We supply vacuum equipment to instrument makers and small coating shops. Their chambers need a compact, water-cooled turbomolecular pump that runs for years unattended.

1. Volume is 2,000 a year. It is a middle-priced product: cost matters, but a failed pump costs the customer more.
2. The inlet is an ISO-F 100 flange: 165 mm across, 12 mm thick, eight M8 bolts on 145 mm, 102 mm centring ring. The pump hangs from it, inlet up. The foreline is a KF16 flange.
3. Nitrogen speed at the inlet flange is at least 200 l/s. Base pressure is at most 1 × 10⁻⁷ mbar.
4. It must work with a small diaphragm pump behind it, at up to 10 mbar in the foreline. Gases are air, nitrogen, argon and helium.
5. No oil may reach the chamber, and none may spill when the pump is shipped on its side.
6. Our drive unit plugs onto a flat upright side face. It draws up to 150 W at 24 V and feeds three phases at up to 1,000 Hz, with two more pins for a temperature sensor. The round socket is 16 mm across. Two M4 screws sit 52 mm apart, 22 mm above the socket's centre, which is 10 mm right of their midpoint. Full speed is reached within 5 minutes.
7. Cooling water comes at 15 to 35 °C, 50 l/h and up to 6 bar, in 8 mm plastic tube. A leaking water joint must not flood the vacuum.
8. It needs a vent opened by hand and a plugged G1/8 port for purge gas.
9. Height is at most 215 mm. In plan it fits a 185 mm square, without drive and hoses. Mass is at most 6.5 kg.
10. Wearing parts are changed from underneath, with the pump still on its chamber, no more than once in three years.
11. The backing hose may load the foreline flange sideways with 200 N.
12. We have a general machine shop and assembly room, and the usual suppliers of castings, sheet metal, mouldings, glass-fibre composites, magnets, motors, bearings, seals and surface treatment.

The designer's answer:

**What 200 l/s and 10 mbar ask of one rotor**

Nitrogen at room temperature strikes each square centimetre at 11.8 l/s. Blades catch a good share only if they move nearly as fast as the molecules, which travel at some 470 m/s. The drive stops at 1,000 Hz, so a two-pole motor gives 60,000 rpm, or 6,283 rad/s. With blade tips at 56 mm radius they run at 352 m/s. The first row sweeps 28 to 56 mm radius, or 74 cm², which 870 l/s strike. I estimate that the blades keep a third, 290 l/s, and that the inlet spider cuts this to 225.

The foreline is the harder demand. At 10 mbar a molecule flies less than 0.01 mm between collisions, so blades millimetres apart do nothing. More turbine rows wouldn't help. Below the turbine I need smooth surfaces that drag gas along shallow grooves.

One drag drum would need about 95 mm of grooved wall. I fold that path round two sleeves: down outside the outer one (31 mm), up inside it (34 mm), and down outside the inner one (30 mm). Unfolded, the pump would be 64 mm taller, about 259 mm against the 215 allowed.

That gives seven bladed rows, with six fixed rows between them, and three drag stages. I estimate a compression of 4 × 10⁴ for the turbine and 7 × 10⁵ for the drag stages, well over 10¹⁰ together. Outgassing will then set the base pressure.

**Holding the rotor without oil at the inlet**

Two ball bearings would be simplest, but the upper one would put lubricant beside the chamber. Full magnetic levitation needs position sensors and controlled coils, and the drive has three phases and two sensor pins. So I centre the top with permanent magnet rings, which need neither, and put one oiled ball bearing at the bottom, on the foreline side.

Four SmCo rings in the rotor's cup surround four fixed ones, with a radial gap of 0.5 mm. The rotor's rings stand 0.25 mm high and so pull it towards the inlet, which preloads the ball bearing with an estimated 37 N. When the rotor is 65 K warmer than the case, the 135 mm of shaft between bearing and magnets grows 0.21 mm. The offset nearly doubles, and the preload rises to about 68 N. Shims in the bearing mount set the offset from below.

The bearing is a bought hybrid 608 rated for 90,000 rpm. It floats in three O-rings, so that the rotor passes its critical speeds below 60,000 rpm. The mount's bore stops it after 0.15 mm. At the top, a dry 688 bearing surrounds a pin on the shaft with 0.19 mm of clearance. The sleeves clear by at least 0.3 mm and the magnets by 0.5, so the pin lands first.

The 5 ml of oil sits in 10 cm³ of felt. Two felt tongues wipe it onto a conical nut, whose spin drives the film up into the bearing. A groove in the shaft throws off oil that creeps past, and three wicks lead it back.

**Rotor pieces at 60,000 rpm**

A rotor milled from one piece would force the cutter in from the side between rows. I make seven separate 7075-T6 discs, milled on five axes, and shrink them onto a 7075 shaft. The inlet blades bear 2,810 × 6,283² × (0.056² − 0.028²)/2 = 130 MPa at the root. I estimate 230 MPa at the hub bores. The shaft steps from 22 mm at the drag hub through 23 and 24 to 32 mm at the inlet disc, so each kind of disc slides freely until it reaches its own step.

The outer sleeve's wall runs at 308 m/s. In 7075 it would carry 267 MPa, over half its yield strength. Wound glass fibre carries 2,000 × 308² = 190 MPa, a small part of its hoop strength, and weighs less. The price is about 0.24 mm of growth in radius, which I leave in the outside gap: 0.55 mm at rest, 0.3 at speed. Carbon would grow less, but our composite suppliers work in glass.

**Fixed rows, case and motor**

The discs are already on the shaft, so the fixed rows must come in from the side as halves. At 24,000 halves a year a stamping die pays: 0.5 mm 5052 sheet, slit round each vane and bent in the same tool. Turned spacers grip their rims and keep blade gaps of 1 to 1.3 mm. A 3 mm O-ring under the stack, squeezed by 0.75 mm, presses everything against a ledge in the housing.

Housing and base are machined from wrought 6061-T6. Castings would save chips, but a pore through a wall is a leak. The housing's bore and the magnet seat in its three-armed spider are finished in one chucking, because they centre the rotor. Drag stators, spacers and bearing parts are turned. The oil cup is moulded, and the felts are cut with steel-rule dies.

A motor outside the vacuum would need a shaft seal at 60,000 rpm. I put an impregnated winding inside, on the foreline side, and bring its leads out through a bought glass-sealed socket. A titanium sleeve holds the shaft's magnet together. No vacuum seal then runs on a turning shaft.

**Water beside a vacuum**

Channels drilled in the base would put water against aluminium, with plugs to seal. Instead a copper tube lies in a groove under the base, soldered into two brass blocks that carry bought push-in elbows. All its joints are outside the vacuum. 150 W warms 50 l/h by 2.6 K.

**Building it**

Motor, socket and drag stators go into the base. The rotor is shrunk together, bonded and balanced as a unit, then lowered in. The bearing mount comes up from below and the oil nut clamps the bearing's inner ring to the shaft. Stator halves and spacers are stacked upwards, and the housing goes over them with its magnets. Oil cartridge, cover, ports and cooling follow, then a trim balance and a helium leak test.

**Check against the brief**

1. Cost: not costed; to be done before release.
2. Flanges: met, to the ISO-F 100 and KF16 sizes: 165 mm across, 12 thick, eight M8 slots on 145, a 102 mm recess; KF rim 30 mm.
3. Speed: estimated at 225 l/s, to be tested. Base pressure: to be tested.
4. Foreline: I estimate it holds 15 mbar, at about 70 W of drag. To be tested at 10, with each of the gases.
5. Oil: the charge is all in felt, below the drag stages. Shipping on its side and chamber cleanliness are to be tested.
6. Drive face: met for the 16 mm socket, its five pins, the M4 holes (52 mm apart, 22 above it) and flatness. The socket's 32 mm square plate lies flush in a pocket in the base; screwed onto the face it would stand 2.5 mm proud, and the drive unit would need a recess for it. Before release the socket's hold in the drive's plug must be tried, as it reaches only 5 mm out of the face. Run-up: about 3.5 minutes estimated at 23 N mm, to be tested.
7. Water: met for layout, with no water joint facing the vacuum. At 6 bar the tube wall carries 0.6 × 3.17/0.8 = 2.4 MPa. Solder joints are to be pressure tested. How warm bearing and rotor run on 35 °C water has still to be worked out.
8. Purge port: met, G1/8 with a sealed plug. Vent: met. On a plain round head the knob could slip, so its plastic fills two flats on the stem's head, 9.3 mm wide and 3.5 mm high. A hand's 1 N m puts 161 N on each, 3.1 mm off centre, and so at most 20 MPa on the plastic, far below its strength.
9. Size and mass: met, at 195 mm high (limit 215), 165 mm square (185) and 5.5 kg (6.5).
10. Service from below: not met yet. Cover, oil cartridge and bearing come out downwards, but once the bearing is off, the magnets lift the rotor about 1 mm until it touches the fixed parts above it. The thin stator rows are among them, so the magnet holder, now 1.25 mm above the cup's floor, must reach lower and stop the rotor first. The interval, planned at four years, is to be tested. By a standard 608's rating of 3.4 kN and an axial factor of 1.8, 68 N give a basic life of some 6,000 hours, against 26,000 in three years. The bearing's maker must work out its life in this oil; if that is short, the magnets' offset must shrink.
11. Hose load: met for bending. 200 N at 23.5 mm puts 51 MPa in the stub's neck, or some 150 at its sharp corners, against a yield of 240 for 6061-T6. Tightening adds its own pull, so a torque must be set that leaves room for it.

The weak spots come from my own choices and stay open. The spider takes a fifth of the blades' speed. Hot running nearly doubles the bearing preload. The upper critical speed, somewhere between 37,000 and 48,000 rpm, depends on the O-rings' rubber and must be measured, hot and cold. Against a pull, moulding shrinkage alone holds the vent knob on its stem, whose head needs a groove for the plastic. I haven't worked out the torque of a rotor that seizes at full speed, so that needs a crash test before release.

design.py (build123d, millimetres) builds the pieces and their assembly, and ends with product, the parts list, where each made piece names the folder of its shop programs. Its other words: bodies: what moves as one, the first standing still; joins: how the copies of a body hold; joints: a tree, each at 0 in the pose drawn; after: joints that move first; holds_by: the pair that keeps a setting, or hand, or load; flexible: thin and springy; stops: copies that meet at the end of a range; order: each copy with the way it comes from, and how far; show: about six seconds of the product at work; comes_out: pulls right out; in_place: wound, tied or threaded where it sits; yearly: how many are made in a year; spec: the ratings, loads, sizes and flows of such a product; harnesses: wires and cables with their ends, holds and runs, cut to length; fills: oil, gas, sand, potting or vacuum in a vessel, not drawn; tolerances: datums, sizes and fits that matter, by piece. Part 1 of 2:

FILE: design.py
"""Hybrid bearing turbomolecular pump, DN 100 ISO-F, water cooled.

Seven turbine rows and three drag stages on one rotor, which turns clockwise seen from the inlet.
At 60,000 rpm the blade tips run at 352 m/s; blade roots bear 135 MPa and hub bores 230. The blades take
290 l/s of nitrogen, which the spider cuts to 225 at the flange; with the drag stages they compress it over 1e10.
The safety bearing catches the rotor after 0.2, the sleeves clear by 0.3 at any speed. The drive unit, with its fuse, is sold apart.
A profile is a list of corners (r, z); a third number rounds the corner, or chamfers it if negative.
"""
from math import acos, atan2, cos, degrees, hypot, radians, sin, tan

from build123d import *


# Threads: major diameter, pitch
M3, M4, M5 = (3, 0.5), (4, 0.7), (5, 0.8)
M7_FINE, M12_FINE = (7, 0.75), (12, 0.75)
G18, G14 = (9.73, 0.907), (13.16, 1.337)  # ISO 228 G1/8 and G1/4
M7_NECK, M12_NECK, G18_NECK, G14_NECK = 3, 5.5, 4.2, 5.6  # radii of the thread reliefs
M3_CLEAR, M3_SINK, M4_CLEAR, M5_CLEAR = 3.4, 6.8, 4.5, 5.5

# Housing
HEIGHT, SEAM_Z, HOUSING_R = 195, 73, 71
FLANGE_R, FLANGE_T, RECESS_R, RECESS_DEPTH = 82.5, 12, 51, 4.5  # ISO 1609, ISO-F 100
BOLT_R, SLOT_W, SLOTS = 72.5, 9, 8  # ISO-F 100 bolt circle for M8; the holes are slots open to the rim
NECK_R, NECK_Z = 58, 169
SHOULDER = (68.5, 153, 55)
GROOVES, GROOVE_Z, GROOVE_PITCH, GROOVE_TAPER, ROOT_ROUND, CREST_ROUND = 4, 93, 11.5, 0.3, 3, 1.5
ARMS, ARM_AT, ARM_W, WINDOW_R, HUB_ROUND, WINDOW_ROUND = 3, 60, 6, 49.5, 55, 8
SCREEN_HOLE_R, SCREEN_HOLE_D, SCREEN_HOLE_DEPTH = 46, 2, 4
SPIDER_Z, BORE_R, NECK_WALL, LEAD_IN = 175, 60, 5, (0.4, 1)
SPIDER_TAP_L, SPIDER_HOLE_L = 12.5, 14  # blind hole under the spider's hub
SEAL_CORD, SEAL_W, SEAL_H = 2, 2.6, 1.5  # O-rings are squeezed by a quarter
PLAY = 0.025  # a side, on centring spigots

# Base
BODY_R, COLLAR_Z, FACE_X = 60, 54, -67.5
FLAT_X, BODY_CORNER_Y, COLLAR_CORNER_Y = -40, 46, 49
SCREW_R, PAIR_AT, PAIR_HALF, PAIRS, SCREW_Z, WASHER_T, SCREW_DEPTH = 66, -50, 5, 4, 64, 1, 12
NOTCH_W, NOTCH_HALF = 22, 9
VENT_AT, VENT_Z, VENT_FLAT, FLAT_ROUND = -20, 63.5, 68, 10
PURGE_Z, PORT_FACE, SPOT_D, PORT_DEPTH = 36, 59, 16, 9
STUB_X, STUB_Z, STUB_L, STUB_R, STUB_BORE = -21, 30.5, 21, 10, 8.5
KF_R, KF_RIM, KF_TAPER, KF_RECESS_R, KF_RECESS = 15, 3, 15, 8.6, 2.5  # ISO 2861, KF16
SOCKET_Y, SOCKET_Z, SOCKET_D, SOCKET_L = -10, 22, 16, 7.5
LABEL_T, LABEL_HOLE = 0.3, 16.4
SPIGOT_R, SPIGOT_Z, WELL_R, FLOOR_Z, COLUMN_R = BORE_R - 3 * PLAY, 78, 56, 48, 26
MOTOR_ROOM_R, MOTOR_FLOOR_Z, SHAFT_HOLE = 20.5, 37, 13
FOOT_R, FOOT_T, GAS_HOLE, PURGE_HOLE, PURGE_HOLE_L, KEY_HOLE = 32.5, 3, 9, 4, 41, 10
STUB_THREAD_L, STUB_NECK_L, STUB_TAP_L, STUB_SEAL_D, PLUG_SEAL_D, PLUG_SEAL_H = 16, 2.5, 18.5, 17.5, 12.8, 1.15
STUB_KEY, STUB_KEY_L = 7, 8  # hexagon socket at the inner end of the stub
WIRE_ROOM_D, WIRE_ROOM_L, WIRE_HOLE, WIRE_HOLE_L, WIRE_RISE, WIRE_SLOPE = 20, 16, 8, 43, 4, 25
SOCKET_PLATE, SOCKET_PLATE_T, SOCKET_PITCH, PIN_PITCH = 32, 2.5, 23, 3
SOCKET_PLAY = 0.2  # a side, round the plate in its pocket
DRIVE_HOLE_Y, DRIVE_HOLE_Z, TAP_DEPTH = 26, 44, 9
GAS_AT = -degrees(acos(STUB_X / FOOT_R))
FORELINE_L = BODY_R + FOOT_R * sin(radians(GAS_AT))
TANGENT_AT = degrees(atan2(COLLAR_CORNER_Y, FACE_X) - acos(HOUSING_R / hypot(FACE_X, COLLAR_CORNER_Y)))

# Vent screw
KNOB_R, KNOB_H, KNOB_GAP, KNOB_WALL, FLUTES, FLUTE_R, FLUTE_DEPTH, DRAFT = 12.5, 8, 4.5, 3.5, 10, 3, 0.8, 1
VENT_R = 8
VENT_L, VENT_RING_BORE, VENT_BORE, VENT_CROSS, VENT_NECK_L = 12.5, 13.5, 3, 1.5, 2
VENT_KEY_R, VENT_KEY = 6.5, (2, 10, 3.5)  # two flats on the stem's head, which the knob's plastic fills

# Water cooling
COOL_AT, BAY_HALF, BAY_H, BLOCK_GAP, BLOCK_TO, BLOCK_H, ELBOW_AT = -48, 45.5, 18.5, 4, 43, 18, 13
BANJO_D, BANJO_L, BANJO_HEX, PUSH_IN_D, PUSH_IN_L, WATER_TUBE_D = 15, 13, 14, 14, 20, 8
BAY_R, BLOCK_R, LOOP_R, TUBE_IN, WATER_BORE, WATER_PORT_L = 33.5, 34, 43, 5, 6, 13
TUBE_D, TUBE_WALL, TUBE_SEAT, BED_PLAY, BED_LIFT = 7.94, 0.8, 8, 0.5, 0.15  # 5/16 inch copper tube; its bed leaves room for the scatter of the bend
BLOCK_SCREWS, BLOCK_CBORE = [(54, 33), (39.5, 12)], (8, 4.5)  # radius and angle; counterbore
TUBE_Z = BAY_H - BLOCK_H / 2

# Turbine: a stage is a stator row and the rotor row above it
STACK_Z, GAP, SHEET_T, SHORT_STAGE, TALL_STAGE = 104, 1, 0.5, 7, 11
SPACER_R, RIM_R, SPACER_LIP, NEST_H, NEST_PLAY, RETURN_HOLE, RETURN_Z = 57, 58.5, 1.2, 1.5, 0.1, 1.5, 2
STACK_CORD, STACK_RING_H = 3, 2.25  # the O-ring under the outer drag stator presses the whole stack against the housing's ledge
# Each kind of disc has its own step of the shaft. Its shrink fit (a side) holds to 1.2 times full speed as drawn, and past
# full speed at its loosest; it slides on when the shaft comes out of liquid nitrogen and the disc is at 120 C
INLET_DISC = dict(bore=16, shrink=0.04, hub=28, high=7, crown=0, root=28, tip=56, row=7, blades=18, angle=35, thick=0.8)
MIDDLE_DISC = dict(bore=12, shrink=0.025, hub=20, high=TALL_STAGE, crown=2.25, root=27, tip=56, row=5, blades=20, angle=30, thick=0.8)
LOWER_DISC = dict(MIDDLE_DISC, bore=11.5, shrink=0.03, high=SHORT_STAGE, root=41, row=2.5, blades=32, angle=22)
UPPER_STATOR = dict(bore=22, root=27, blades=40, angle=30)
LOWER_STATOR = dict(bore=34, root=41, blades=48, angle=20)
VANE_TIP, SPOKE_W, SLIT_W, SPLIT_GAP, VANE_BEND_R, BEND_K = 55, 1.4, 0.6, 0.1, 0.5, 0.38
BALANCE_R, BALANCE_HOLES = 22, 12  # up to four screws of three lengths leave under 0.16 g mm in a plane: grade G2.5
LOWER_Z = [STACK_Z + k * SHORT_STAGE for k in range(2)]
UPPER_Z = [LOWER_Z[-1] + SHORT_STAGE + k * TALL_STAGE for k in range(4)]
LEDGE_Z = UPPER_Z[-1] + SHORT_STAGE
CUP_Z = UPPER_Z[-1] - GAP + MIDDLE_DISC["crown"]
MIDDLE_DISC_Z = CUP_Z - 3 * TALL_STAGE
LOWER_DISC_Z = MIDDLE_DISC_Z - 3 * SHORT_STAGE
INLET_DISC_Z = UPPER_Z[-1] - GAP + TALL_STAGE - MIDDLE_DISC["row"]
INLET_DISC_TOP = INLET_DISC_Z + INLET_DISC["high"]

# Drag stages. Each sleeve butts on the hub's web inside a lip, and speed presses it into that seat with 2 to 15 MPa
SLEEVE_Z, SLEEVE_T, OUTER_SLEEVE_R, INNER_SLEEVE_R, DRAG_GAP = 54, 2, 50, 40, 0.3
OUTER_GROWTH, INNER_GROWTH = 0.25, 0.15  # of the sleeves' radii at speed
HUB_Z, HUB_BORE_R, HUB_SHRINK, BOSS_R, BALANCE_DEPTH = 84, 11, 0.036, 25, 6
WEB_Z, WEB_T, WEB_ROUND, LIP_T, LIP_H, LIP_ROOM_R = 90, 5, 3, 2, 4, 43.5
DRAG_LEAD, DRAG_STARTS, DRAG_W, DRAG_DEPTHS, RUN_OUT = 96, 24, 3, (1.2, 1.2, 0.8), 4
BOND = 0.025  # glue line
DRAG_R = (OUTER_SLEEVE_R + OUTER_GROWTH + DRAG_GAP, OUTER_SLEEVE_R - SLEEVE_T - DRAG_GAP, INNER_SLEEVE_R + INNER_GROWTH + DRAG_GAP)
DRAG_TOP = WEB_Z - LIP_H - GAP
INNER_DRAG_H = WEB_Z - GAP - FLOOR_Z

# Magnet bearing, each stack with like poles facing: 70 N/mm sideways. The rotor's rings stand high and pull it toward the inlet,
# which preloads the ball bearing with 37 N cold and, as the shaft grows, with 68 N when the rotor is 65 K warmer than the case
MAGNET_Z, MAGNET_H, MAGNETS, MAGNET_OFFSET = 159, 3, 4, 0.25
MAGNET_GRIP = 0.035  # a side; it takes the hoop tension off the rotor's brittle magnets, hot and at speed
KEEPER_T = 1  # thin, so that the keeper doesn't spread the cup off the top magnet
ROTOR_MAGNET, FIXED_MAGNET = (13, 10), (9.5, 6.5)  # outer and inner radius
CUP_FLOOR_Z, KEEPER_H, HEAD_R, HEAD_T, PILOT_L, KEY_HEX = 148.5, 3, 9.25, 2, 2, 5
SAFETY_BEARING, SNAP_RING = (8, 4, 5), (8.4, 7.1, 1)  # size 688
PIN_R, PIN_GRIP, PIN_IN, PIN_OUT, PIN_VENT, PIN_ROOM_R = 3.8, 0.012, 10, 8.5, 2, 4.5
SHAFT_TOP = MAGNET_Z + MAGNETS * MAGNET_H + KEEPER_H
FIXED_Z = MAGNET_Z - MAGNET_OFFSET
FIXED_TOP = FIXED_Z + MAGNETS * MAGNET_H
SAFETY_Z = FIXED_Z - HEAD_T - SAFETY_BEARING[2]
HOLDER_Z, HOLDER_TOP = SAFETY_Z - 2 * SNAP_RING[2], SPIDER_Z + SPIDER_TAP_L - 2 * M12_FINE[1]

# Motor: three phases in star, two poles, 8 V a phase at 1000 Hz; 6 A give 23 N mm and full speed in 3.5 minutes
CORE_Z, CORE_H, CORE_R, CORE_BORE_R = 52, 18, 22, 10.5
CORE_SLOTS, SLOT_R, TOOTH_W, SLOT_MOUTH, LINER, END_TURN_H = 6, (18, 12), 4, 1.5, 0.2, 8
MOTOR_MAGNET, MOTOR_MAGNET_Z, CAN_T, CAN_H = (9, 6, 20), 51, 0.8, 21
SENSOR, SENSOR_Y = (8, 4, 2.5), -15  # thermistor under the end turns

# Ball bearing and oil supply
BEARING_Z, BEARING_R, RACE_R, JOURNAL_R, BEARING_H = 26, 11, 6.25, 4, 7  # size 608
# The outer ring floats in three O-rings, so soft that the rotor passes its critical speeds by 48,000 rpm; the mount's bore limits its travel
DAMPER_CORD, DAMPER_H, DAMPER_W, FLOAT = 1.5, 1.25, 2, 0.15
SHIM_R, SHIM_T = 9, 0.5
MOUNT_R, MOUNT_Z, MOUNT_SEAT_Z, MOUNT_TOP, MOUNT_SCREW_R, RETAINER_T = 16, 21.5, 27, 38.5, 18.5, 3
CATCH_Z, CATCH_H, SLINGER = 35.5, 1.5, (5.25, 1)  # a groove in the shaft throws creeping oil into the mount's catch groove
WICK_R, WICK_D, WICK_HOLE, WICK_L = 14, 2, 2.1, 20  # wicks lead it back to the felts
SHAFT_Z, SHAFT_THREAD_L, SHAFT_NECK_L, NUT_PILOT_R, NUT_PILOT_L, OIL_NUT_H, OIL_NUT_R = 13, 7, 1.5, 3.75, 5.5, 15.5, (5, 6.2)
OIL_NUT_HEX, SHAFT_KEY = (9, 4), (3, 4)  # across flats, long: a key holds the shaft through the nut and its box spanner
OIL_Z, OIL_R, OIL_CUP_H, CUP_WALL, LID_BORE_R, PULL_RIB, RIB_SLOT = 6, 22.5, 12, 1.5, 16.5, (20, 1.2, 3), (24, 5, 3.3)
FELT_T, FELT_BORE_R, WIPER_T, WIPER_W, WIPER_R = 4, 10, 2, 3, 5.25
COVER_Z, COVER_T, COVER_R, COVER_RECESS_R, COVER_SCREW_R, COVER_SCREWS = 0.5, 3.5, 32, 32.25, 28, 4
PRY_AT, PRY_D, PRY_STEP = 135, 8, 1.2  # notch in the base and step in the cover's rim, for a screwdriver
SEAT_Z = BEARING_Z - DAMPER_H - SHIM_T
SEAT_TOP = BEARING_Z + BEARING_H + DAMPER_H + SHIM_T
FELT_R = OIL_R - CUP_WALL - 0.5

UP, DOWN = (Align.CENTER, Align.CENTER, Align.MIN), (Align.CENTER, Align.CENTER, Align.MAX)


def polar(r, angle, z=0):
    return (r * cos(radians(angle)), r * sin(radians(angle)), z)


def radial(r, angle, z):
    """A place on the side of the pump, with its z axis pointing outward and its y axis up."""
    return Plane(polar(r, angle, z), x_dir=polar(1, angle + 90), z_dir=polar(1, angle)).location


def above(level, profile):
    """A profile in the pump's heights, measured from a piece's own origin."""
    return [(r, z - level, *corner) for r, z, *corner in profile]


def outline(corners):
    """The face inside a list of corners."""
    with BuildSketch() as sketch:
        with BuildLine():
            Polyline([c[:2] for c in corners], close=True)
        make_face()
        for x, y, size in (c for c in corners if len(c) == 3):
            corner = sketch.vertices().sort_by_distance((x, y, 0))[0]
            (fillet if size > 0 else chamfer)(corner, abs(size))
    return sketch.face()


def turned(profile, mode=Mode.ADD):
    revolve(Plane.XZ * outline(profile), Axis.Z, mode=mode)


def tube(outer, inner, high, edge=None):
    corner = (-edge,) if edge else ()
    return [(inner, 0, *corner), (outer, 0, *corner), (outer, high, *corner), (inner, high, *corner)]


def bore(d, depth):
    Cylinder(d / 2, depth, align=DOWN, mode=Mode.SUBTRACT)


def tapped(thread, depth):
    d, pitch = thread
    bore(d, depth)
    bore(round(d - pitch, 1), depth + 3 * pitch)


def hexagon(flats, z, high, mode=Mode.ADD):
    with BuildSketch(Plane.XY.offset(z)) as sketch:
        RegularPolygon(flats / 2, 6, major_radius=False)
    extrude(sketch.sketch, high, mode=mode)


def make_turned(profile):
    with BuildPart() as piece:
        turned(profile)
    return piece.part


HOUSING_SCREWS = [polar(SCREW_R, PAIR_AT + k * 360 / PAIRS + side * PAIR_HALF) for k in range(PAIRS) for side in (-1, 1)]
SUNK_SCREWS = [p for p in HOUSING_SCREWS if p[0] < 0]
SCREEN_HOLES = [polar(SCREEN_HOLE_R, ARM_AT + k * 360 / ARMS) for k in range(ARMS)]
GAS_HOLES = [polar(FOOT_R, GAS_AT + a) for a in (0, 120, 240)]
FOOT_SCREWS = [polar(FOOT_R, GAS_AT + a) for a in (60, 180, 300)]
COVER_HOLES = [polar(COVER_SCREW_R, k * 360 / COVER_SCREWS) for k in range(COVER_SCREWS)]
BALANCE_PLACES = [polar(BALANCE_R, k * 360 / BALANCE_HOLES) for k in range(BALANCE_HOLES)]
MOUNT_SCREWS = [polar(MOUNT_SCREW_R, a) for a in (60, 180, 300)]
JACK_HOLES = [polar(MOUNT_SCREW_R, a) for a in (90, 270)]
WICKS = [polar(WICK_R, a) for a in (0, 120, 240)]
BLOCK_HOLES = [polar(r, COOL_AT + side * a) for side in (-1, 1) for r, a in BLOCK_SCREWS]
SOCKET_HOLES = [(x * SOCKET_PITCH / 2, y * SOCKET_PITCH / 2) for x in (-1, 1) for y in (-1, 1)]
RETURN_HOLES = [radial(BORE_R, a, RETURN_Z) for a in (30, 150, 270)]
VENT = radial(VENT_FLAT, VENT_AT, VENT_Z)
PURGE = radial(PORT_FACE, 0, PURGE_Z) * Rot(Z=90)
FORELINE = Pos(STUB_X, 0) * radial(BODY_R, -90, STUB_Z)
SOCKET = Pos(0, SOCKET_Y) * radial(-FACE_X - SOCKET_PLATE_T, 180, SOCKET_Z)  # floor of the pocket that sinks the plate flush
WIRE_WAY = SOCKET * Pos(0, WIRE_RISE, -WIRE_ROOM_L) * Rot(X=WIRE_SLOPE)
DRIVE_HOLES = [Pos(0, y) * radial(-FACE_X, 180, DRIVE_HOLE_Z) for y in (-DRIVE_HOLE_Y, DRIVE_HOLE_Y)]
WATER_PORT = radial(PORT_FACE, ELBOW_AT, 0)
TUBE_PORT = Pos(polar(LOOP_R, BLOCK_TO)) * radial(0, BLOCK_TO + 90, 0)
WATER_BORE_L = LOOP_R * tan(radians(BLOCK_TO - ELBOW_AT))


# ---- Housing and base

def housing_profile():
    ribs = []
    for k in range(GROOVES):
        r, z = HOUSING_R + (1 - k) * GROOVE_TAPER, GROOVE_Z + (k + 1) * GROOVE_PITCH
        ribs += [(r - GROOVE_PITCH / 2, z - GROOVE_PITCH / 2, ROOT_ROUND), (r, z, CREST_ROUND)]
    ribs[-1] = (r - 0.5, z - 0.5, CREST_ROUND)
    back, floor, pilot = HEIGHT - FLANGE_T, HEIGHT - RECESS_DEPTH, SPIDER_Z + PILOT_L + 0.5
    return above(SEAM_Z, [
        (HOUSING_R, SEAM_Z, -0.5), (HOUSING_R, GROOVE_Z, CREST_ROUND), *ribs, SHOULDER, (NECK_R, NECK_Z, 1), (NECK_R, back, 1),
        (FLANGE_R, back, -0.5), (FLANGE_R, HEIGHT, -0.5), (RECESS_R, HEIGHT, -0.3), (RECESS_R, floor),
        (0, floor), (0, pilot), (FIXED_MAGNET[1], pilot), (FIXED_MAGNET[1], SPIDER_Z),
        (RECESS_R, SPIDER_Z), (NECK_R - NECK_WALL, NECK_Z - 1), (SPACER_R, INLET_DISC_TOP + GAP), (SPACER_R, LEDGE_Z), (BORE_R, LEDGE_Z),
        (BORE_R, SEAM_Z + SEAL_H + LEAD_IN[1]), (BORE_R + LEAD_IN[0], SEAM_Z + SEAL_H), (BORE_R + SEAL_W, SEAM_Z + SEAL_H), (BORE_R + SEAL_W, SEAM_Z)])


def window_outline():
    """The inlet window that lies on +x, between two arms of the spider."""
    with BuildSketch() as sketch:
        Circle(WINDOW_R)
        with PolarLocations(WINDOW_R / 2, ARMS, ARM_AT):
            Rectangle(WINDOW_R + 1, ARM_W, mode=Mode.SUBTRACT)
        fillet([v for v in sketch.vertices() if hypot(v.X, v.Y) > ARM_W and abs(v.Y) > 1], WINDOW_ROUND)
        fillet([v for v in sketch.vertices() if hypot(v.X, v.Y) < ARM_W], HUB_ROUND)
    return sketch.faces().sort_by(Axis.X)[-1]


def bolt_slot_outline():
    """The bolt slot that lies on +x, with its flared mouth."""
    with BuildSketch() as sketch:
        SlotCenterPoint((FLANGE_R, 0), (BOLT_R, 0), SLOT_W)
        with Locations((FLANGE_R - 1.3 - SLOT_W / 2, 0)):
            Polygon((0, 0), (24, -24), (24, 24), align=None)
    return sketch.face()


def make_housing():
    top = HEIGHT - SEAM_Z
    window, slot = window_outline(), bolt_slot_outline()
    with BuildPart() as housing:
        turned(housing_profile())
        with BuildSketch(Plane.XY.offset(top)):
            with PolarLocations(0, ARMS):
                add(window)
            with PolarLocations(0, SLOTS):
                add(slot)
        extrude(amount=SPIDER_Z - HEIGHT, mode=Mode.SUBTRACT)
        with Locations(Pos(Z=top - RECESS_DEPTH)), Locations(*SCREEN_HOLES):
            bore(SCREEN_HOLE_D, SCREEN_HOLE_DEPTH)
        with Locations(*HOUSING_SCREWS), Locations(Rot(X=180)):
            tapped(M5, SCREW_DEPTH)
        with Locations(Pos(Z=SPIDER_Z - SEAM_Z) * Rot(X=180)):
            bore(M12_FINE[0], SPIDER_TAP_L)
            bore(round(M12_FINE[0] - M12_FINE[1], 1), SPIDER_HOLE_L)
    return housing.part


def body_outline():
    with BuildSketch() as sketch:
        with BuildLine():
            Polyline((0, BODY_R), (FLAT_X, BODY_R), (FACE_X, BODY_CORNER_Y), (FACE_X, -BODY_CORNER_Y), (FLAT_X, -BODY_R), (0, -BODY_R))
            CenterArc((0, 0), BODY_R, -90, 180)
        make_face()
    return sketch.face()


def collar_outline():
    with BuildSketch() as sketch:
        with BuildLine():
            arc = CenterArc((0, 0), HOUSING_R, -TANGENT_AT, 2 * TANGENT_AT)
            Polyline(arc @ 1, (FACE_X, COLLAR_CORNER_Y), (FACE_X, -COLLAR_CORNER_Y), arc @ 0)
        make_face()
        split(bisect_by=Plane(VENT), keep=Keep.BOTTOM)
        fillet(sketch.vertices().sort_by_distance(polar(VENT_FLAT, VENT_AT))[:2], FLAT_ROUND)
    return sketch.face()


def notch_outlines():
    """The recesses under the collar for the two pairs of screws that lie in the open."""
    with BuildLine() as line:
        CenterArc((0, 0), BODY_R + NOTCH_W / 2, -NOTCH_HALF, 2 * NOTCH_HALF)
    with BuildSketch() as sketch:
        with Locations(Rot(Z=PAIR_AT), Rot(Z=PAIR_AT + 360 / PAIRS)):
            SlotArc(line.edge(), NOTCH_W)
    return sketch.sketch


def sector(inner, outer, start, end, inner_round, outer_round):
    with BuildSketch() as sketch:
        with BuildLine():
            near, far = CenterArc((0, 0), inner, start, end - start), CenterArc((0, 0), outer, start, end - start)
            Line(near @ 0, far @ 0)
            Line(near @ 1, far @ 1)
        make_face()
        fillet(sketch.vertices().sort_by_distance((0, 0, 0))[:2], inner_round)
        fillet(sketch.vertices().sort_by_distance((0, 0, 0))[-2:], outer_round)
    return sketch.face()


def bay_outline():
    return sector(BAY_R, HOUSING_R, COOL_AT - BAY_HALF, COOL_AT + BAY_HALF, 4.5, 4.5)


def make_base():
    body, collar, notches, bay = body_outline(), collar_outline(), notch_outlines(), bay_outline()
    pocket = SOCKET * RectangleRounded(SOCKET_PLATE + 2 * SOCKET_PLAY, SOCKET_PLATE + 2 * SOCKET_PLAY, 4)
    cover, bed, crown = COVER_Z + COVER_T, TUBE_SEAT / 2 + BED_PLAY, TUBE_Z + TUBE_SEAT / 2 + BED_LIFT
    with BuildPart() as base:
        extrude(body, COLLAR_Z, dir=(0, 0, 1))
        extrude(Pos(Z=COLLAR_Z) * collar, SEAM_Z - COLLAR_Z, dir=(0, 0, 1))
        with Locations(Pos(Z=SEAM_Z)):
            Cylinder(SPIGOT_R, SPIGOT_Z - SEAM_Z, align=UP)
        chamfer(base.edges().sort_by(Axis.Z)[-1], 0.5)
        extrude(Pos(Z=COLLAR_Z) * notches, SCREW_Z - COLLAR_Z, dir=(0, 0, 1), mode=Mode.SUBTRACT)
        extrude(bay, BAY_H, dir=(0, 0, 1), mode=Mode.SUBTRACT)
        # Well for the drag stages round the motor column
        turned(above(-FLOOR_Z, tube(WELL_R, COLUMN_R, SPIGOT_Z - FLOOR_Z)), Mode.SUBTRACT)
        # Cover recess, oil room, seat of the bearing mount and motor room
        turned([(0, 0), (COVER_RECESS_R, 0), (COVER_RECESS_R, cover), (OIL_R + SEAL_W, cover), (OIL_R + SEAL_W, cover + SEAL_H),
                (OIL_R, cover + SEAL_H), (OIL_R, MOUNT_SEAT_Z), (MOUNT_R, MOUNT_SEAT_Z), (MOUNT_R, MOTOR_FLOOR_Z), (MOTOR_ROOM_R, MOTOR_FLOOR_Z),
                (MOTOR_ROOM_R, CORE_Z), (CORE_R, CORE_Z), (CORE_R, SPIGOT_Z), (0, SPIGOT_Z)], Mode.SUBTRACT)
        with Locations(polar(COVER_RECESS_R, PRY_AT, cover)):
            bore(PRY_D, cover)
        with Locations(*MOUNT_SCREWS), Locations(Pos(Z=MOUNT_SEAT_Z) * Rot(X=180)):
            tapped(M3, TAP_DEPTH)
        # Bed of the cooling tube
        turned([(LOOP_R - bed, 0), (LOOP_R + bed, 0), (LOOP_R + bed, crown, TUBE_SEAT / 2), (LOOP_R - bed, crown, TUBE_SEAT / 2)], Mode.SUBTRACT)
        with Locations(Pos(Z=SEAM_Z)), Locations(*HOUSING_SCREWS):
            bore(M5_CLEAR, SEAM_Z - SCREW_Z)
        with Locations(Pos(Z=SCREW_Z)), Locations(*SUNK_SCREWS):
            bore(KEY_HOLE, SCREW_Z)
        with Locations(*COVER_HOLES), Locations(Pos(Z=cover) * Rot(X=180)):
            tapped(M3, TAP_DEPTH)
        with Locations(*BLOCK_HOLES), Locations(Pos(Z=BAY_H) * Rot(X=180)):
            tapped(M4, TAP_DEPTH)
        with Locations(Pos(Z=FLOOR_Z)):
            with Locations(*FOOT_SCREWS):
                tapped(M4, TAP_DEPTH)
            with Locations(GAS_HOLES[0]):
                bore(GAS_HOLE, FLOOR_Z - STUB_Z + GAS_HOLE / 2)
        with Locations(FORELINE):
            bore(STUB_SEAL_D, SEAL_H)
            tapped(G14, STUB_TAP_L)
            bore(STUB_BORE, FORELINE_L)
        with Locations(VENT):
            bore(G18[0], VENT_FLAT - WELL_R + 1)
        with Locations(PURGE):
            Cylinder(SPOT_D / 2, 2, align=UP, mode=Mode.SUBTRACT)
            bore(PLUG_SEAL_D, PLUG_SEAL_H)
            tapped(G18, PORT_DEPTH)
            bore(PURGE_HOLE, PURGE_HOLE_L)
        extrude(pocket, SOCKET_PLATE_T, dir=(-1, 0, 0), mode=Mode.SUBTRACT)
        with Locations(SOCKET):
            bore(WIRE_ROOM_D + 2 * SEAL_W, SEAL_H)
            bore(WIRE_ROOM_D, WIRE_ROOM_L)
            with Locations(*SOCKET_HOLES):
                tapped(M3, TAP_DEPTH)
        with Locations(WIRE_WAY * Pos(Z=3)):
            bore(WIRE_HOLE, WIRE_HOLE_L + 3)
        with Locations(*DRIVE_HOLES):
            tapped(M4, TAP_DEPTH)
    return base.part


def make_label():
    collar, notches = collar_outline(), notch_outlines()
    with BuildPart() as label:
        with BuildSketch():
            add(collar)
            offset(amount=LABEL_T)
            add(collar, mode=Mode.SUBTRACT)
            split(bisect_by=Plane.YZ.offset(FACE_X + LABEL_T))
        extrude(amount=SEAM_Z - COLLAR_Z)
        extrude(notches, SCREW_Z - COLLAR_Z, dir=(0, 0, 1), mode=Mode.SUBTRACT)
        with Locations(Pos(Z=-COLLAR_Z) * VENT):
            Hole(LABEL_HOLE / 2, 1)
    return label.part


COVER = [(0, 0), (COVER_R, 0, -0.3), (COVER_R, COVER_T - PRY_STEP), (COVER_R - PRY_STEP, COVER_T - PRY_STEP), (COVER_R - PRY_STEP, COVER_T),
         (OIL_R - 0.1, COVER_T), (OIL_R - 0.1, OIL_Z - COVER_Z, -0.3), (0, OIL_Z - COVER_Z)]


def make_cover():
    with BuildPart() as cover:
        turned(COVER)
        with Locations(*COVER_HOLES), Locations(Rot(X=180)):
            CounterSinkHole(M3_CLEAR / 2, M3_SINK / 2, counter_sink_angle=90)
        with BuildSketch(Plane.XY.offset(OIL_Z - COVER_Z)):
            SlotOverall(*RIB_SLOT[:2])  # takes the oil cup's rib, and keeps the cup from turning
        extrude(amount=-RIB_SLOT[2], mode=Mode.SUBTRACT)
    return cover.part


# ---- Rotor

NECK_FOOT, SLINGER_TOP = SHAFT_Z + SHAFT_THREAD_L, CATCH_Z + CATCH_H
SPINDLE_R, HUB_SEAT = MOTOR_MAGNET[1] - BOND, HUB_BORE_R + HUB_SHRINK
LOWER_SEAT, MIDDLE_SEAT, INLET_SEAT = (disc["bore"] + disc["shrink"] for disc in (LOWER_DISC, MIDDLE_DISC, INLET_DISC))
SHAFT = above(SHAFT_Z, [
    (0, SHAFT_Z), (M7_FINE[0] / 2, SHAFT_Z, -0.6), (M7_FINE[0] / 2, NECK_FOOT), (M7_NECK, NECK_FOOT), (M7_NECK, NECK_FOOT + SHAFT_NECK_L),
    (NUT_PILOT_R - 0.004, NECK_FOOT + SHAFT_NECK_L, -0.4), (NUT_PILOT_R - 0.004, BEARING_Z + 0.5),
    (JOURNAL_R + 0.003, BEARING_Z + 1), (JOURNAL_R + 0.003, BEARING_Z + BEARING_H), (SPINDLE_R, BEARING_Z + BEARING_H, -0.3),
    (SPINDLE_R, SLINGER_TOP - SLINGER[1]), (SLINGER[0], SLINGER_TOP - SLINGER[1]), (SLINGER[0], SLINGER_TOP), (SPINDLE_R, SLINGER_TOP),
    (SPINDLE_R, MOTOR_MAGNET_Z + CAN_H), (MOTOR_MAGNET[0] + CAN_T, MOTOR_MAGNET_Z + CAN_H), (MOTOR_MAGNET[0] + CAN_T, HUB_Z - 6),
    (HUB_SEAT, HUB_Z - 1), (HUB_SEAT, LOWER_DISC_Z), (LOWER_SEAT, LOWER_DISC_Z + 0.5), (LOWER_SEAT, MIDDLE_DISC_Z),
    (MIDDLE_SEAT, MIDDLE_DISC_Z + 0.5), (MIDDLE_SEAT, CUP_Z), (INLET_SEAT, CUP_Z, -0.5), (INLET_SEAT, INLET_DISC_TOP),
    (INLET_DISC["bore"] + 2, INLET_DISC_TOP), (INLET_DISC["bore"] + 2, SHAFT_TOP, -0.5), (ROTOR_MAGNET[0] - MAGNET_GRIP, SHAFT_TOP, -0.3),
    (ROTOR_MAGNET[0] - MAGNET_GRIP, MAGNET_Z), (ROTOR_MAGNET[1], MAGNET_Z), (ROTOR_MAGNET[1], CUP_FLOOR_Z),
    (PIN_R, CUP_FLOOR_Z), (PIN_R, CUP_FLOOR_Z - PIN_IN - 1), (0, CUP_FLOOR_Z - PIN_IN - 1)])
SAFETY_PIN = [(PIN_VENT / 2, -PIN_IN), (PIN_R + PIN_GRIP, -PIN_IN, -0.4), (PIN_R + PIN_GRIP, PIN_OUT, -0.6), (PIN_VENT / 2, PIN_OUT)]
KEEPER = tube(ROTOR_MAGNET[0], ROTOR_MAGNET[0] - KEEPER_T, KEEPER_H, 0.3)
DRAG_HUB = above(HUB_Z, [
    (HUB_BORE_R, HUB_Z, -0.3), (BOSS_R, HUB_Z, -0.3), (BOSS_R, WEB_Z, WEB_ROUND),
    (INNER_SLEEVE_R + BOND, WEB_Z), (INNER_SLEEVE_R + BOND, WEB_Z - LIP_H), (INNER_SLEEVE_R + LIP_T, WEB_Z - LIP_H), (INNER_SLEEVE_R + LIP_T, WEB_Z, 1),
    (OUTER_SLEEVE_R + BOND, WEB_Z), (OUTER_SLEEVE_R + BOND, WEB_Z - LIP_H), (OUTER_SLEEVE_R + LIP_T, WEB_Z - LIP_H),
    (OUTER_SLEEVE_R + LIP_T, WEB_Z + WEB_T, -0.3), (LOWER_DISC["hub"], WEB_Z + WEB_T, 1.5), (LOWER_DISC["hub"], LOWER_DISC_Z, -0.3), (HUB_BORE_R, LOWER_DISC_Z, -0.3)])
OUTER_SLEEVE, INNER_SLEEVE = (tube(r, r - SLEEVE_T, WEB_Z - SLEEVE_Z, 0.4) for r in (OUTER_SLEEVE_R, INNER_SLEEVE_R))
MAGNET_CAN = [(MOTOR_MAGNET[0] - MAGNET_GRIP, 0, -0.2), (MOTOR_MAGNET[0] + CAN_T, 0), (MOTOR_MAGNET[0] + CAN_T, CAN_H), (MOTOR_MAGNET[0] - CAN_T, CAN_H),
              (MOTOR_MAGNET[0] - CAN_T, MOTOR_MAGNET[2]), (MOTOR_MAGNET[0] - MAGNET_GRIP, MOTOR_MAGNET[2])]
OIL_NUT = [(M7_FINE[0] / 2, 0), (OIL_NUT_R[0], 0), (OIL_NUT_R[1], OIL_NUT_H), (NUT_PILOT_R, OIL_NUT_H, -0.3),
           (NUT_PILOT_R, OIL_NUT_H - NUT_PILOT_L), (M7_FINE[0] / 2, OIL_NUT_H - NUT_PILOT_L)]


def make_shaft():
    flats, deep = SHAFT_KEY
    with BuildPart() as shaft:
        turned(SHAFT)
        hexagon(flats, 0, deep, Mode.SUBTRACT)
        with Locations(Rot(X=180)):
            bore(flats, deep + 1)
    return shaft.part


def disc_profile(disc, rim):
    """A rotor disc out to the radius rim; its hub stands out on both sides, so that the bore grows evenly, and spaces it from its neighbours."""
    high, top = disc["high"], disc["high"] - disc["crown"]
    row = [(rim, top - disc["row"]), (rim, top)]
    if disc["crown"]:
        row = [(disc["hub"], 0, -0.3), (disc["hub"], top - disc["row"], 1.5), *row, (disc["hub"], top, 1.5), (disc["hub"], high, -0.3)]
    return [(disc["bore"], 0, -0.3), *row, (disc["bore"], high, -0.3)]


def make_rotor_disc(disc):
    with BuildPart() as rotor:
        with PolarLocations(disc["root"] - 3, disc["blades"]), Locations(Pos(Z=disc["high"] - disc["crown"] - disc["row"] / 2) * Rot(X=-disc["angle"])):
            Box(disc["tip"], disc["row"] / sin(radians(disc["angle"])), disc["thick"], align=(Align.MIN, Align.CENTER, Align.CENTER))
        turned(disc_profile(disc, disc["tip"]), Mode.INTERSECT)
        turned(disc_profile(disc, disc["root"]))
    return rotor.part


def make_inlet_disc():
    blank = make_rotor_disc(INLET_DISC)
    with BuildPart() as disc:
        add(blank)
        with Locations(*BALANCE_PLACES):
            Hole(M3[0] / 2)
    return disc.part


def make_drag_hub():
    with BuildPart() as hub:
        turned(DRAG_HUB)
        with Locations(*BALANCE_PLACES), Locations(Rot(X=180)):
            tapped(M3, BALANCE_DEPTH)  # blind, so that no gas passes the drag stages by
    return hub.part


def make_oil_nut():
    flats, high = OIL_NUT_HEX
    with BuildPart() as nut:
        turned(OIL_NUT)
        with BuildSketch():
            Circle(flats)
            RegularPolygon(flats / 2, 6, major_radius=False, mode=Mode.SUBTRACT)
        extrude(amount=high, mode=Mode.SUBTRACT)
    return nut.part


# ---- Stators

def vane_angles(row):
    """Where the bend lines of a half's vanes lie; each vane rises on the anticlockwise side of its line."""
    return [k * 360 / row["blades"] for k in range(row["blades"] // 2)]


def vane_outline(row, slit=0):
    """A vane in the flat, its bend beginning on the x axis; with slit, the window that it leaves."""
    pitch = radians(360 / row["blades"])
    ends = (row["root"] - slit, VANE_TIP + slit)
    free = [(x, x * tan(pitch) - SPOKE_W - SLIT_W + slit) for x in ends]
    return [*free, (ends[1], 0), (ends[0], 0)]


def make_vane(row):
    pivot = Axis((0, 0, SHEET_T + VANE_BEND_R), (1, 0, 0))
    allowance = radians(row["angle"]) * (VANE_BEND_R + BEND_K * SHEET_T)
    flat = outline([(x, max(y - allowance, 0)) for x, y in vane_outline(row)])
    with BuildPart() as vane:
        revolve(Plane.XZ * outline(tube(VANE_TIP, row["root"], SHEET_T)), pivot, row["angle"])
        extrude(flat.rotate(pivot, row["angle"]), SHEET_T, dir=(0, -sin(radians(row["angle"])), cos(radians(row["angle"]))))
    return vane.part


def make_stator_half(row):
    vane, window = make_vane(row), outline(vane_outline(row, SLIT_W))
    places = [Rot(Z=a) * Pos(0, SPOKE_W / 2) for a in vane_angles(row)]
    with BuildPart() as half:
        with BuildSketch():
            Circle(RIM_R)
            Circle(row["bore"], mode=Mode.SUBTRACT)
            split(bisect_by=Plane.ZX.offset(SPLIT_GAP))
            with Locations(*places):
                add(window, mode=Mode.SUBTRACT)
        extrude(amount=SHEET_T)
        with Locations(*places):
            add(vane)
    return half.part


def nest(outer, top):
    """The top of a ring of the stack: a spigot for the lip of the next."""
    return [(outer, top - NEST_H, -0.5), (RIM_R + NEST_PLAY, top - NEST_H), (RIM_R + NEST_PLAY, top), (SPACER_R, top)]


def spacer_profile(high):
    """The ring stands on a stator's rim, and its lip centres both on the ring below; gas behind the stack gathers in the outer step."""
    lip, outer = RIM_R + 2 * NEST_PLAY, BORE_R - 2 * PLAY
    return [(SPACER_R, SHEET_T), (lip, SHEET_T), (lip, -SPACER_LIP, -0.3), (outer - 0.4, -SPACER_LIP),
            (outer - 0.4, RETURN_Z + 1), (outer, RETURN_Z + 1.4), *nest(outer, high)]


def make_spacer(high):
    with BuildPart() as spacer:
        turned(spacer_profile(high))
        with Locations(*RETURN_HOLES):
            bore(RETURN_HOLE, BORE_R - SPACER_R + 1)
    return spacer.part


def drag_groove(r, depth, z0, z1, lefthand):
    """One helical channel in the wall at radius r, running out beyond both ends; a negative depth goes inward."""
    clear, start = r - depth / 4, z0 - DRAG_W - 0.5
    with BuildPart() as groove:
        with BuildLine():
            Helix(DRAG_LEAD, z1 + 0.5 - start, r, center=(0, 0, start), lefthand=lefthand)
        sweep(Plane.XZ * outline(above(-start, tube(r + depth, clear, DRAG_W))), is_frenet=True)
        split(bisect_by=Plane.XY.offset(z0 - 0.25))
    return groove.part


OUTER_DRAG = above(SLEEVE_Z, [
    (DRAG_R[0], SLEEVE_Z), (WELL_R - 0.8, SLEEVE_Z, -0.3), (WELL_R - 0.8, SEAM_Z - 1), (WELL_R - PLAY, SEAM_Z), (WELL_R - PLAY, SPIGOT_Z + STACK_RING_H),
    (BORE_R - 0.1, SPIGOT_Z + STACK_RING_H, -0.3), *nest(BORE_R - 0.1, STACK_Z), (SPACER_R, DRAG_TOP), (DRAG_R[0], DRAG_TOP)])
NECK_OUT, NECK_IN = DRAG_R[1] - DRAG_DEPTHS[1] - 0.3, DRAG_R[2] + DRAG_DEPTHS[2] + 0.3
INNER_DRAG = [(COLUMN_R + PLAY, 0, -0.3), (NECK_OUT, 0, -0.3), (NECK_OUT, FOOT_T + RUN_OUT), (DRAG_R[1], FOOT_T + RUN_OUT),
              (DRAG_R[1], INNER_DRAG_H), (LIP_ROOM_R, INNER_DRAG_H), (LIP_ROOM_R, DRAG_TOP - FLOOR_Z), (DRAG_R[2], DRAG_TOP - FLOOR_Z),
              (DRAG_R[2], FOOT_T + RUN_OUT), (NECK_IN, FOOT_T + RUN_OUT), (NECK_IN, FOOT_T), (COLUMN_R + PLAY, FOOT_T)]


def make_outer_drag_stator():
    down = drag_groove(DRAG_R[0], DRAG_DEPTHS[0], 0, DRAG_TOP - SLEEVE_Z, lefthand=False)
    with BuildPart() as stator:
        turned(OUTER_DRAG)
        with PolarLocations(0, DRAG_STARTS):
            add(down, mode=Mode.SUBTRACT)
    return stator.part


def make_inner_drag_stator():
    up = drag_groove(DRAG_R[1], -DRAG_DEPTHS[1], FOOT_T + RUN_OUT, INNER_DRAG_H, lefthand=True)
    down = drag_groove(DRAG_R[2], DRAG_DEPTHS[2], FOOT_T + RUN_OUT, DRAG_TOP - FLOOR_Z, lefthand=False)
    with BuildPart() as stator:
        turned(INNER_DRAG)
        with PolarLocations(0, DRAG_STARTS):
            add([up, down], mode=Mode.SUBTRACT)
        with Locations(*GAS_HOLES):
            Hole(GAS_HOLE / 2, FOOT_T)
        with Locations(*FOOT_SCREWS):
            Hole(M4_CLEAR / 2, FOOT_T)
    return stator.part


# ---- Bearings, oil supply and motor

HOLDER_R, SNAP_Z = FIXED_MAGNET[1] - 0.015, SAFETY_Z - SNAP_RING[2] - 0.1
HOLDER = above(HOLDER_Z, [
    (SAFETY_BEARING[0], HOLDER_Z, -0.3), (HEAD_R, HOLDER_Z, -0.4), (HEAD_R, FIXED_Z), (HOLDER_R, FIXED_Z), (HOLDER_R, SPIDER_Z + PILOT_L),
    (M12_NECK, SPIDER_Z + PILOT_L), (M12_NECK, SPIDER_Z + PILOT_L + 1.5), (M12_FINE[0] / 2, SPIDER_Z + PILOT_L + 1.5),
    (M12_FINE[0] / 2, HOLDER_TOP, -0.5), (KEY_HEX / 2, HOLDER_TOP), (KEY_HEX / 2, FIXED_Z), (PIN_ROOM_R, FIXED_Z),
    (PIN_ROOM_R, FIXED_Z - HEAD_T + 0.6), (SNAP_RING[1], FIXED_Z - HEAD_T), (SAFETY_BEARING[0], FIXED_Z - HEAD_T),
    (SAFETY_BEARING[0], SAFETY_Z), (SNAP_RING[0], SAFETY_Z), (SNAP_RING[0], SNAP_Z), (SAFETY_BEARING[0], SNAP_Z)])
MAGNET_SPACER = tube(HEAD_R, FIXED_MAGNET[1] + PLAY, SPIDER_Z - FIXED_TOP, 0.3)
SEAT_R, DAMPER_Z, CATCH_R = BEARING_R + FLOAT, BEARING_Z + (BEARING_H - DAMPER_W) / 2, WICK_R + 0.5
MOUNT = above(MOUNT_Z, [
    (SEAT_R, MOUNT_Z, -0.5), (OIL_R - 0.2, MOUNT_Z, -0.3), (OIL_R - 0.2, MOUNT_SEAT_Z, -0.3), (MOUNT_R - 0.3, MOUNT_SEAT_Z),
    (MOUNT_R - 0.3, MOUNT_SEAT_Z + 1), (MOUNT_R - PLAY, MOUNT_SEAT_Z + 1), (MOUNT_R - PLAY, MOUNT_TOP, -0.5), (SHAFT_HOLE / 2, MOUNT_TOP, -0.3),
    (SHAFT_HOLE / 2, SLINGER_TOP), (CATCH_R, SLINGER_TOP), (CATCH_R, CATCH_Z), (SHIM_R, CATCH_Z), (SHIM_R, SEAT_TOP), (SEAT_R, SEAT_TOP),
    (SEAT_R, DAMPER_Z + DAMPER_W), (BEARING_R + DAMPER_H, DAMPER_Z + DAMPER_W), (BEARING_R + DAMPER_H, DAMPER_Z), (SEAT_R, DAMPER_Z)])
RETAINER = [(SHIM_R, -RETAINER_T, -0.3), (OIL_R - 0.2, -RETAINER_T), (OIL_R - 0.2, 0, -0.3), (SEAT_R - 0.1, 0),
            (SEAT_R - 0.1, SEAT_Z - MOUNT_Z, -0.3), (SHIM_R, SEAT_Z - MOUNT_Z)]
LID_R, LID_Z = OIL_R - 1.1, OIL_CUP_H - CUP_WALL
OIL_CUP = [(0, 0), (OIL_R - 0.4, 0, 1), (OIL_R - 0.2, OIL_CUP_H), (LID_R, OIL_CUP_H), (LID_R, LID_Z),
           (OIL_R - 0.2 - CUP_WALL, LID_Z), (OIL_R - 0.4 - CUP_WALL, CUP_WALL, 0.5), (0, CUP_WALL)]
OIL_LID = tube(LID_R, LID_BORE_R, CUP_WALL)  # squeezes the rim of the felts by a tenth


def make_magnet_holder():
    with BuildPart() as holder:
        turned(HOLDER)
        hexagon(KEY_HEX, 0, HOLDER_TOP - HOLDER_Z, Mode.SUBTRACT)  # takes a key from below, and vents the spider's blind hole
    return holder.part


def make_bearing_mount():
    with BuildPart() as mount:
        turned(MOUNT)
        with Locations(*MOUNT_SCREWS):
            Hole(M3_CLEAR / 2)
        with Locations(*JACK_HOLES):
            Hole(M3[0] / 2)  # two screws here draw mount and bearing off the shaft
        with Locations(*WICKS), Locations(Rot(X=180)):
            bore(WICK_HOLE, SLINGER_TOP - MOUNT_Z)
    return mount.part


def make_bearing_retainer():
    with BuildPart() as retainer:
        turned(RETAINER)
        with Locations(*MOUNT_SCREWS), Locations(Pos(Z=-RETAINER_T) * Rot(X=180)):
            CounterSinkHole(M3_CLEAR / 2, M3_SINK / 2, counter_sink_angle=90)
        with Locations(*WICKS):
            Hole(M3_CLEAR / 2)
    return retainer.part


def make_oil_cup():
    with BuildPart() as cup:
        turned(OIL_CUP)
        with BuildSketch():
            Rectangle(*PULL_RIB[:2])
        extrude(amount=-PULL_RIB[2], taper=DRAFT)
    return cup.part


def felt_outline(tongues=False):
    """An oil felt; the wiper's two tongues lie on the cone of the oil nut with 1 N."""
    with BuildSketch() as sketch:
        Circle(FELT_R)
        Circle(FELT_BORE_R, mode=Mode.SUBTRACT)
        if tongues:
            Rectangle(2 * FELT_BORE_R + 2, WIPER_W)
            Circle(WIPER_R, mode=Mode.SUBTRACT)
    return sketch.face()


def make_felt(thick, tongues=False):
    with BuildPart() as felt:
        extrude(felt_outline(tongues), thick)
    return felt.part


def slot_outlines(inset=0):
    with BuildSketch() as sketch:
        Circle(SLOT_R[0] - inset)
        Circle(SLOT_R[1] + inset, mode=Mode.SUBTRACT)
        with PolarLocations(SLOT_R[1], CORE_SLOTS):
            Rectangle(SLOT_R[0], TOOTH_W + 2 * inset, mode=Mode.SUBTRACT)
    return sketch.sketch


def make_motor_core():
    with BuildPart() as core:
        turned(tube(CORE_R - BOND, CORE_BORE_R, CORE_H))
        extrude(slot_outlines(), CORE_H, mode=Mode.SUBTRACT)
        with PolarLocations(SLOT_R[1], CORE_SLOTS, 180 / CORE_SLOTS):
            Box(TOOTH_W, SLOT_MOUTH, CORE_H, align=UP, mode=Mode.SUBTRACT)
    return core.part


def make_motor_winding():
    with BuildPart() as winding:
        extrude(Pos(Z=-LINER) * slot_outlines(LINER), CORE_H + 2 * LINER)
        for z in (-END_TURN_H, CORE_H + LINER):
            turned(above(-z, tube(SLOT_R[0] + 1, SLOT_R[1], END_TURN_H - LINER)))
    return winding.part


# ---- Ports and cooling

STUB = [(STUB_BORE / 2, STUB_KEY_L - STUB_THREAD_L), (STUB_KEY / 2, STUB_KEY_L - STUB_THREAD_L), (STUB_KEY / 2, -STUB_THREAD_L),
        (G14[0] / 2, -STUB_THREAD_L, -0.9), (G14[0] / 2, -STUB_NECK_L), (G14_NECK, -STUB_NECK_L), (G14_NECK, 0), (STUB_R, 0),
        (STUB_R, STUB_L - KF_RIM - (KF_R - STUB_R) * tan(radians(KF_TAPER))), (KF_R, STUB_L - KF_RIM), (KF_R, STUB_L, -0.2),
        (KF_RECESS_R, STUB_L, -0.2), (KF_RECESS_R, STUB_L - KF_RECESS), (STUB_BORE / 2, STUB_L - KF_RECESS)]
VENT_HEAD = KNOB_GAP + KNOB_H - KNOB_WALL
VENT_STEM = [(VENT_BORE / 2, -VENT_L), (G18[0] / 2, -VENT_L, -0.7), (G18[0] / 2, -VENT_NECK_L), (G18_NECK, -VENT_NECK_L), (G18_NECK, 0),
             (VENT_R, 0, -0.4), (VENT_R, VENT_HEAD, -0.5), (0, VENT_HEAD), (0, 0.5), (VENT_BORE / 2, 0.5)]
VENT_RING = tube(VENT_R, VENT_RING_BORE / 2, SEAL_H)


def make_foreline_stub():
    with BuildPart() as stub:
        turned(STUB)
        hexagon(STUB_KEY, -STUB_THREAD_L, STUB_KEY_L, Mode.SUBTRACT)
    return stub.part


def make_vent_stem():
    with BuildPart() as stem:
        turned(VENT_STEM)
        with PolarLocations(VENT_KEY_R, 2), Locations(Pos(Z=VENT_HEAD)):
            Box(*VENT_KEY, align=(Align.MIN, Align.CENTER, Align.MAX), mode=Mode.SUBTRACT)
        with Locations(radial(0, 90, -VENT_NECK_L / 2)):
            Hole(VENT_CROSS / 2)
    return stem.part


def make_vent_knob():
    lean = KNOB_H * tan(radians(DRAFT))
    with BuildPart() as knob:
        turned([(VENT_R, 0), (KNOB_R, 0), (KNOB_R - lean, KNOB_H, -1), (0, KNOB_H), (0, KNOB_H - KNOB_WALL), (VENT_R, KNOB_H - KNOB_WALL, -0.5)])
        with PolarLocations(VENT_KEY_R, 2), Locations(Pos(Z=KNOB_H - KNOB_WALL)):
            Box(*VENT_KEY, align=(Align.MIN, Align.CENTER, Align.MAX))
        with PolarLocations(KNOB_R - FLUTE_DEPTH + FLUTE_R, FLUTES, 180 / FLUTES):
            Cone(FLUTE_R, FLUTE_R + lean, KNOB_H, align=UP, mode=Mode.SUBTRACT)
    return knob.part


def block_outline():
    return split(sector(BLOCK_R, BODY_R, -BLOCK_TO, BLOCK_TO, 3, 1), Plane.ZX.offset(BLOCK_GAP / 2)).face()


def make_cooling_block():
    """Alike above and below, so that the same block, turned over, serves as inlet and outlet."""
    with BuildPart() as block:
        extrude(block_outline(), BLOCK_H / 2, both=True)
        with Locations(WATER_PORT):
            Cylinder(SPOT_D / 2, 2, align=UP, mode=Mode.SUBTRACT)
            bore(G18[0], PORT_DEPTH - 1)
            bore(round(G18[0] - G18[1], 1), WATER_PORT_L)
        with Locations(TUBE_PORT):
            bore(TUBE_SEAT, TUBE_IN + 0.5)
            bore(WATER_BORE, WATER_BORE_L)
        with Locations(*[polar(*p) for p in BLOCK_SCREWS]), Locations(Rot(), Rot(X=180)), Locations(Pos(Z=BLOCK_H / 2)):
            bore(*BLOCK_CBORE)
            bore(M4_CLEAR, BLOCK_H / 2)
    return block.part


def make_cooling_tube():
    with BuildPart() as loop:
        with BuildLine():
            arc = CenterArc((0, 0), LOOP_R, BLOCK_TO, 360 - 2 * BLOCK_TO)
            lead = Line(arc @ 0 - (arc % 0) * TUBE_IN, arc @ 0)
            Line(arc @ 1, arc @ 1 + (arc % 1) * TUBE_IN)
        with BuildSketch(Plane(lead @ 0, z_dir=lead % 0)):
            Circle(TUBE_D / 2)
            Circle(TUBE_D / 2 - TUBE_WALL, mode=Mode.SUBTRACT)
        sweep()
    return loop.part


# ---- Bought parts

def make_o_ring(inside, cord=SEAL_CORD):
    with BuildPart() as ring:
        Torus((inside + cord) / 2, cord / 2)
    return ring.part


def make_cap_screw(d, length, head, key, vent=0):
    with BuildPart() as screw:
        turned([(vent / 2, -length), (d / 2, -length, -0.12 * d), (d / 2, 0), (head / 2, 0), (head / 2, d, -0.1 * d), (vent / 2, d)])
        hexagon(key, d, -0.55 * d, Mode.SUBTRACT)
    return screw.part

def make_countersunk_screw(length):
    with BuildPart() as screw:
        turned([(0, -length), (1.5, -length, -0.3), (1.5, -1.86), (3.36, 0), (0, 0)])
        hexagon(2, 0, -1.3, Mode.SUBTRACT)
    return screw.part


def make_balance_screw(length):
    with BuildPart() as screw:
        turned([(0, -length), (1.5, -length, -0.36), (1.5, 0), (0, 0)])
        hexagon(1.5, 0, -1.5, Mode.SUBTRACT)
    return screw.part


def make_snap_ring():
    with BuildPart() as ring:
        revolve(Plane.XZ * outline(tube(*SNAP_RING)), Axis.Z, 320)
    return ring.part


def hex_head(flats, z, high):
    hexagon(flats, z, high)
    turned([(0, z), (flats / 2 + 2 * high, z), (flats / 2 - 0.2, z + high), (0, z + high)], Mode.INTERSECT)


def make_purge_plug():
    with BuildPart() as plug:
        hex_head(13, 4, 4.5)
        turned([(0, -7), (G18[0] / 2, -7, -0.6), (G18[0] / 2, -1.5), (4.3, -1.5), (4.3, 0), (7, 0), (7, 3), (6.4, 3.5), (6.4, 4), (0, 4)])
    return plug.part


def make_banjo_bolt():
    with BuildPart() as bolt:
        hex_head(BANJO_HEX, BANJO_L, 3.5)
        turned([(3, -7.5), (G18[0] / 2, -7.5, -0.6), (G18[0] / 2, BANJO_L), (0, BANJO_L), (0, BANJO_L - 2), (3, BANJO_L - 2)])
        with Locations(radial(0, 0, BANJO_L / 2)):
            Hole(2.5)
    return bolt.part


PUSH_IN = radial(0, 0, BANJO_L / 2 + 0.5)
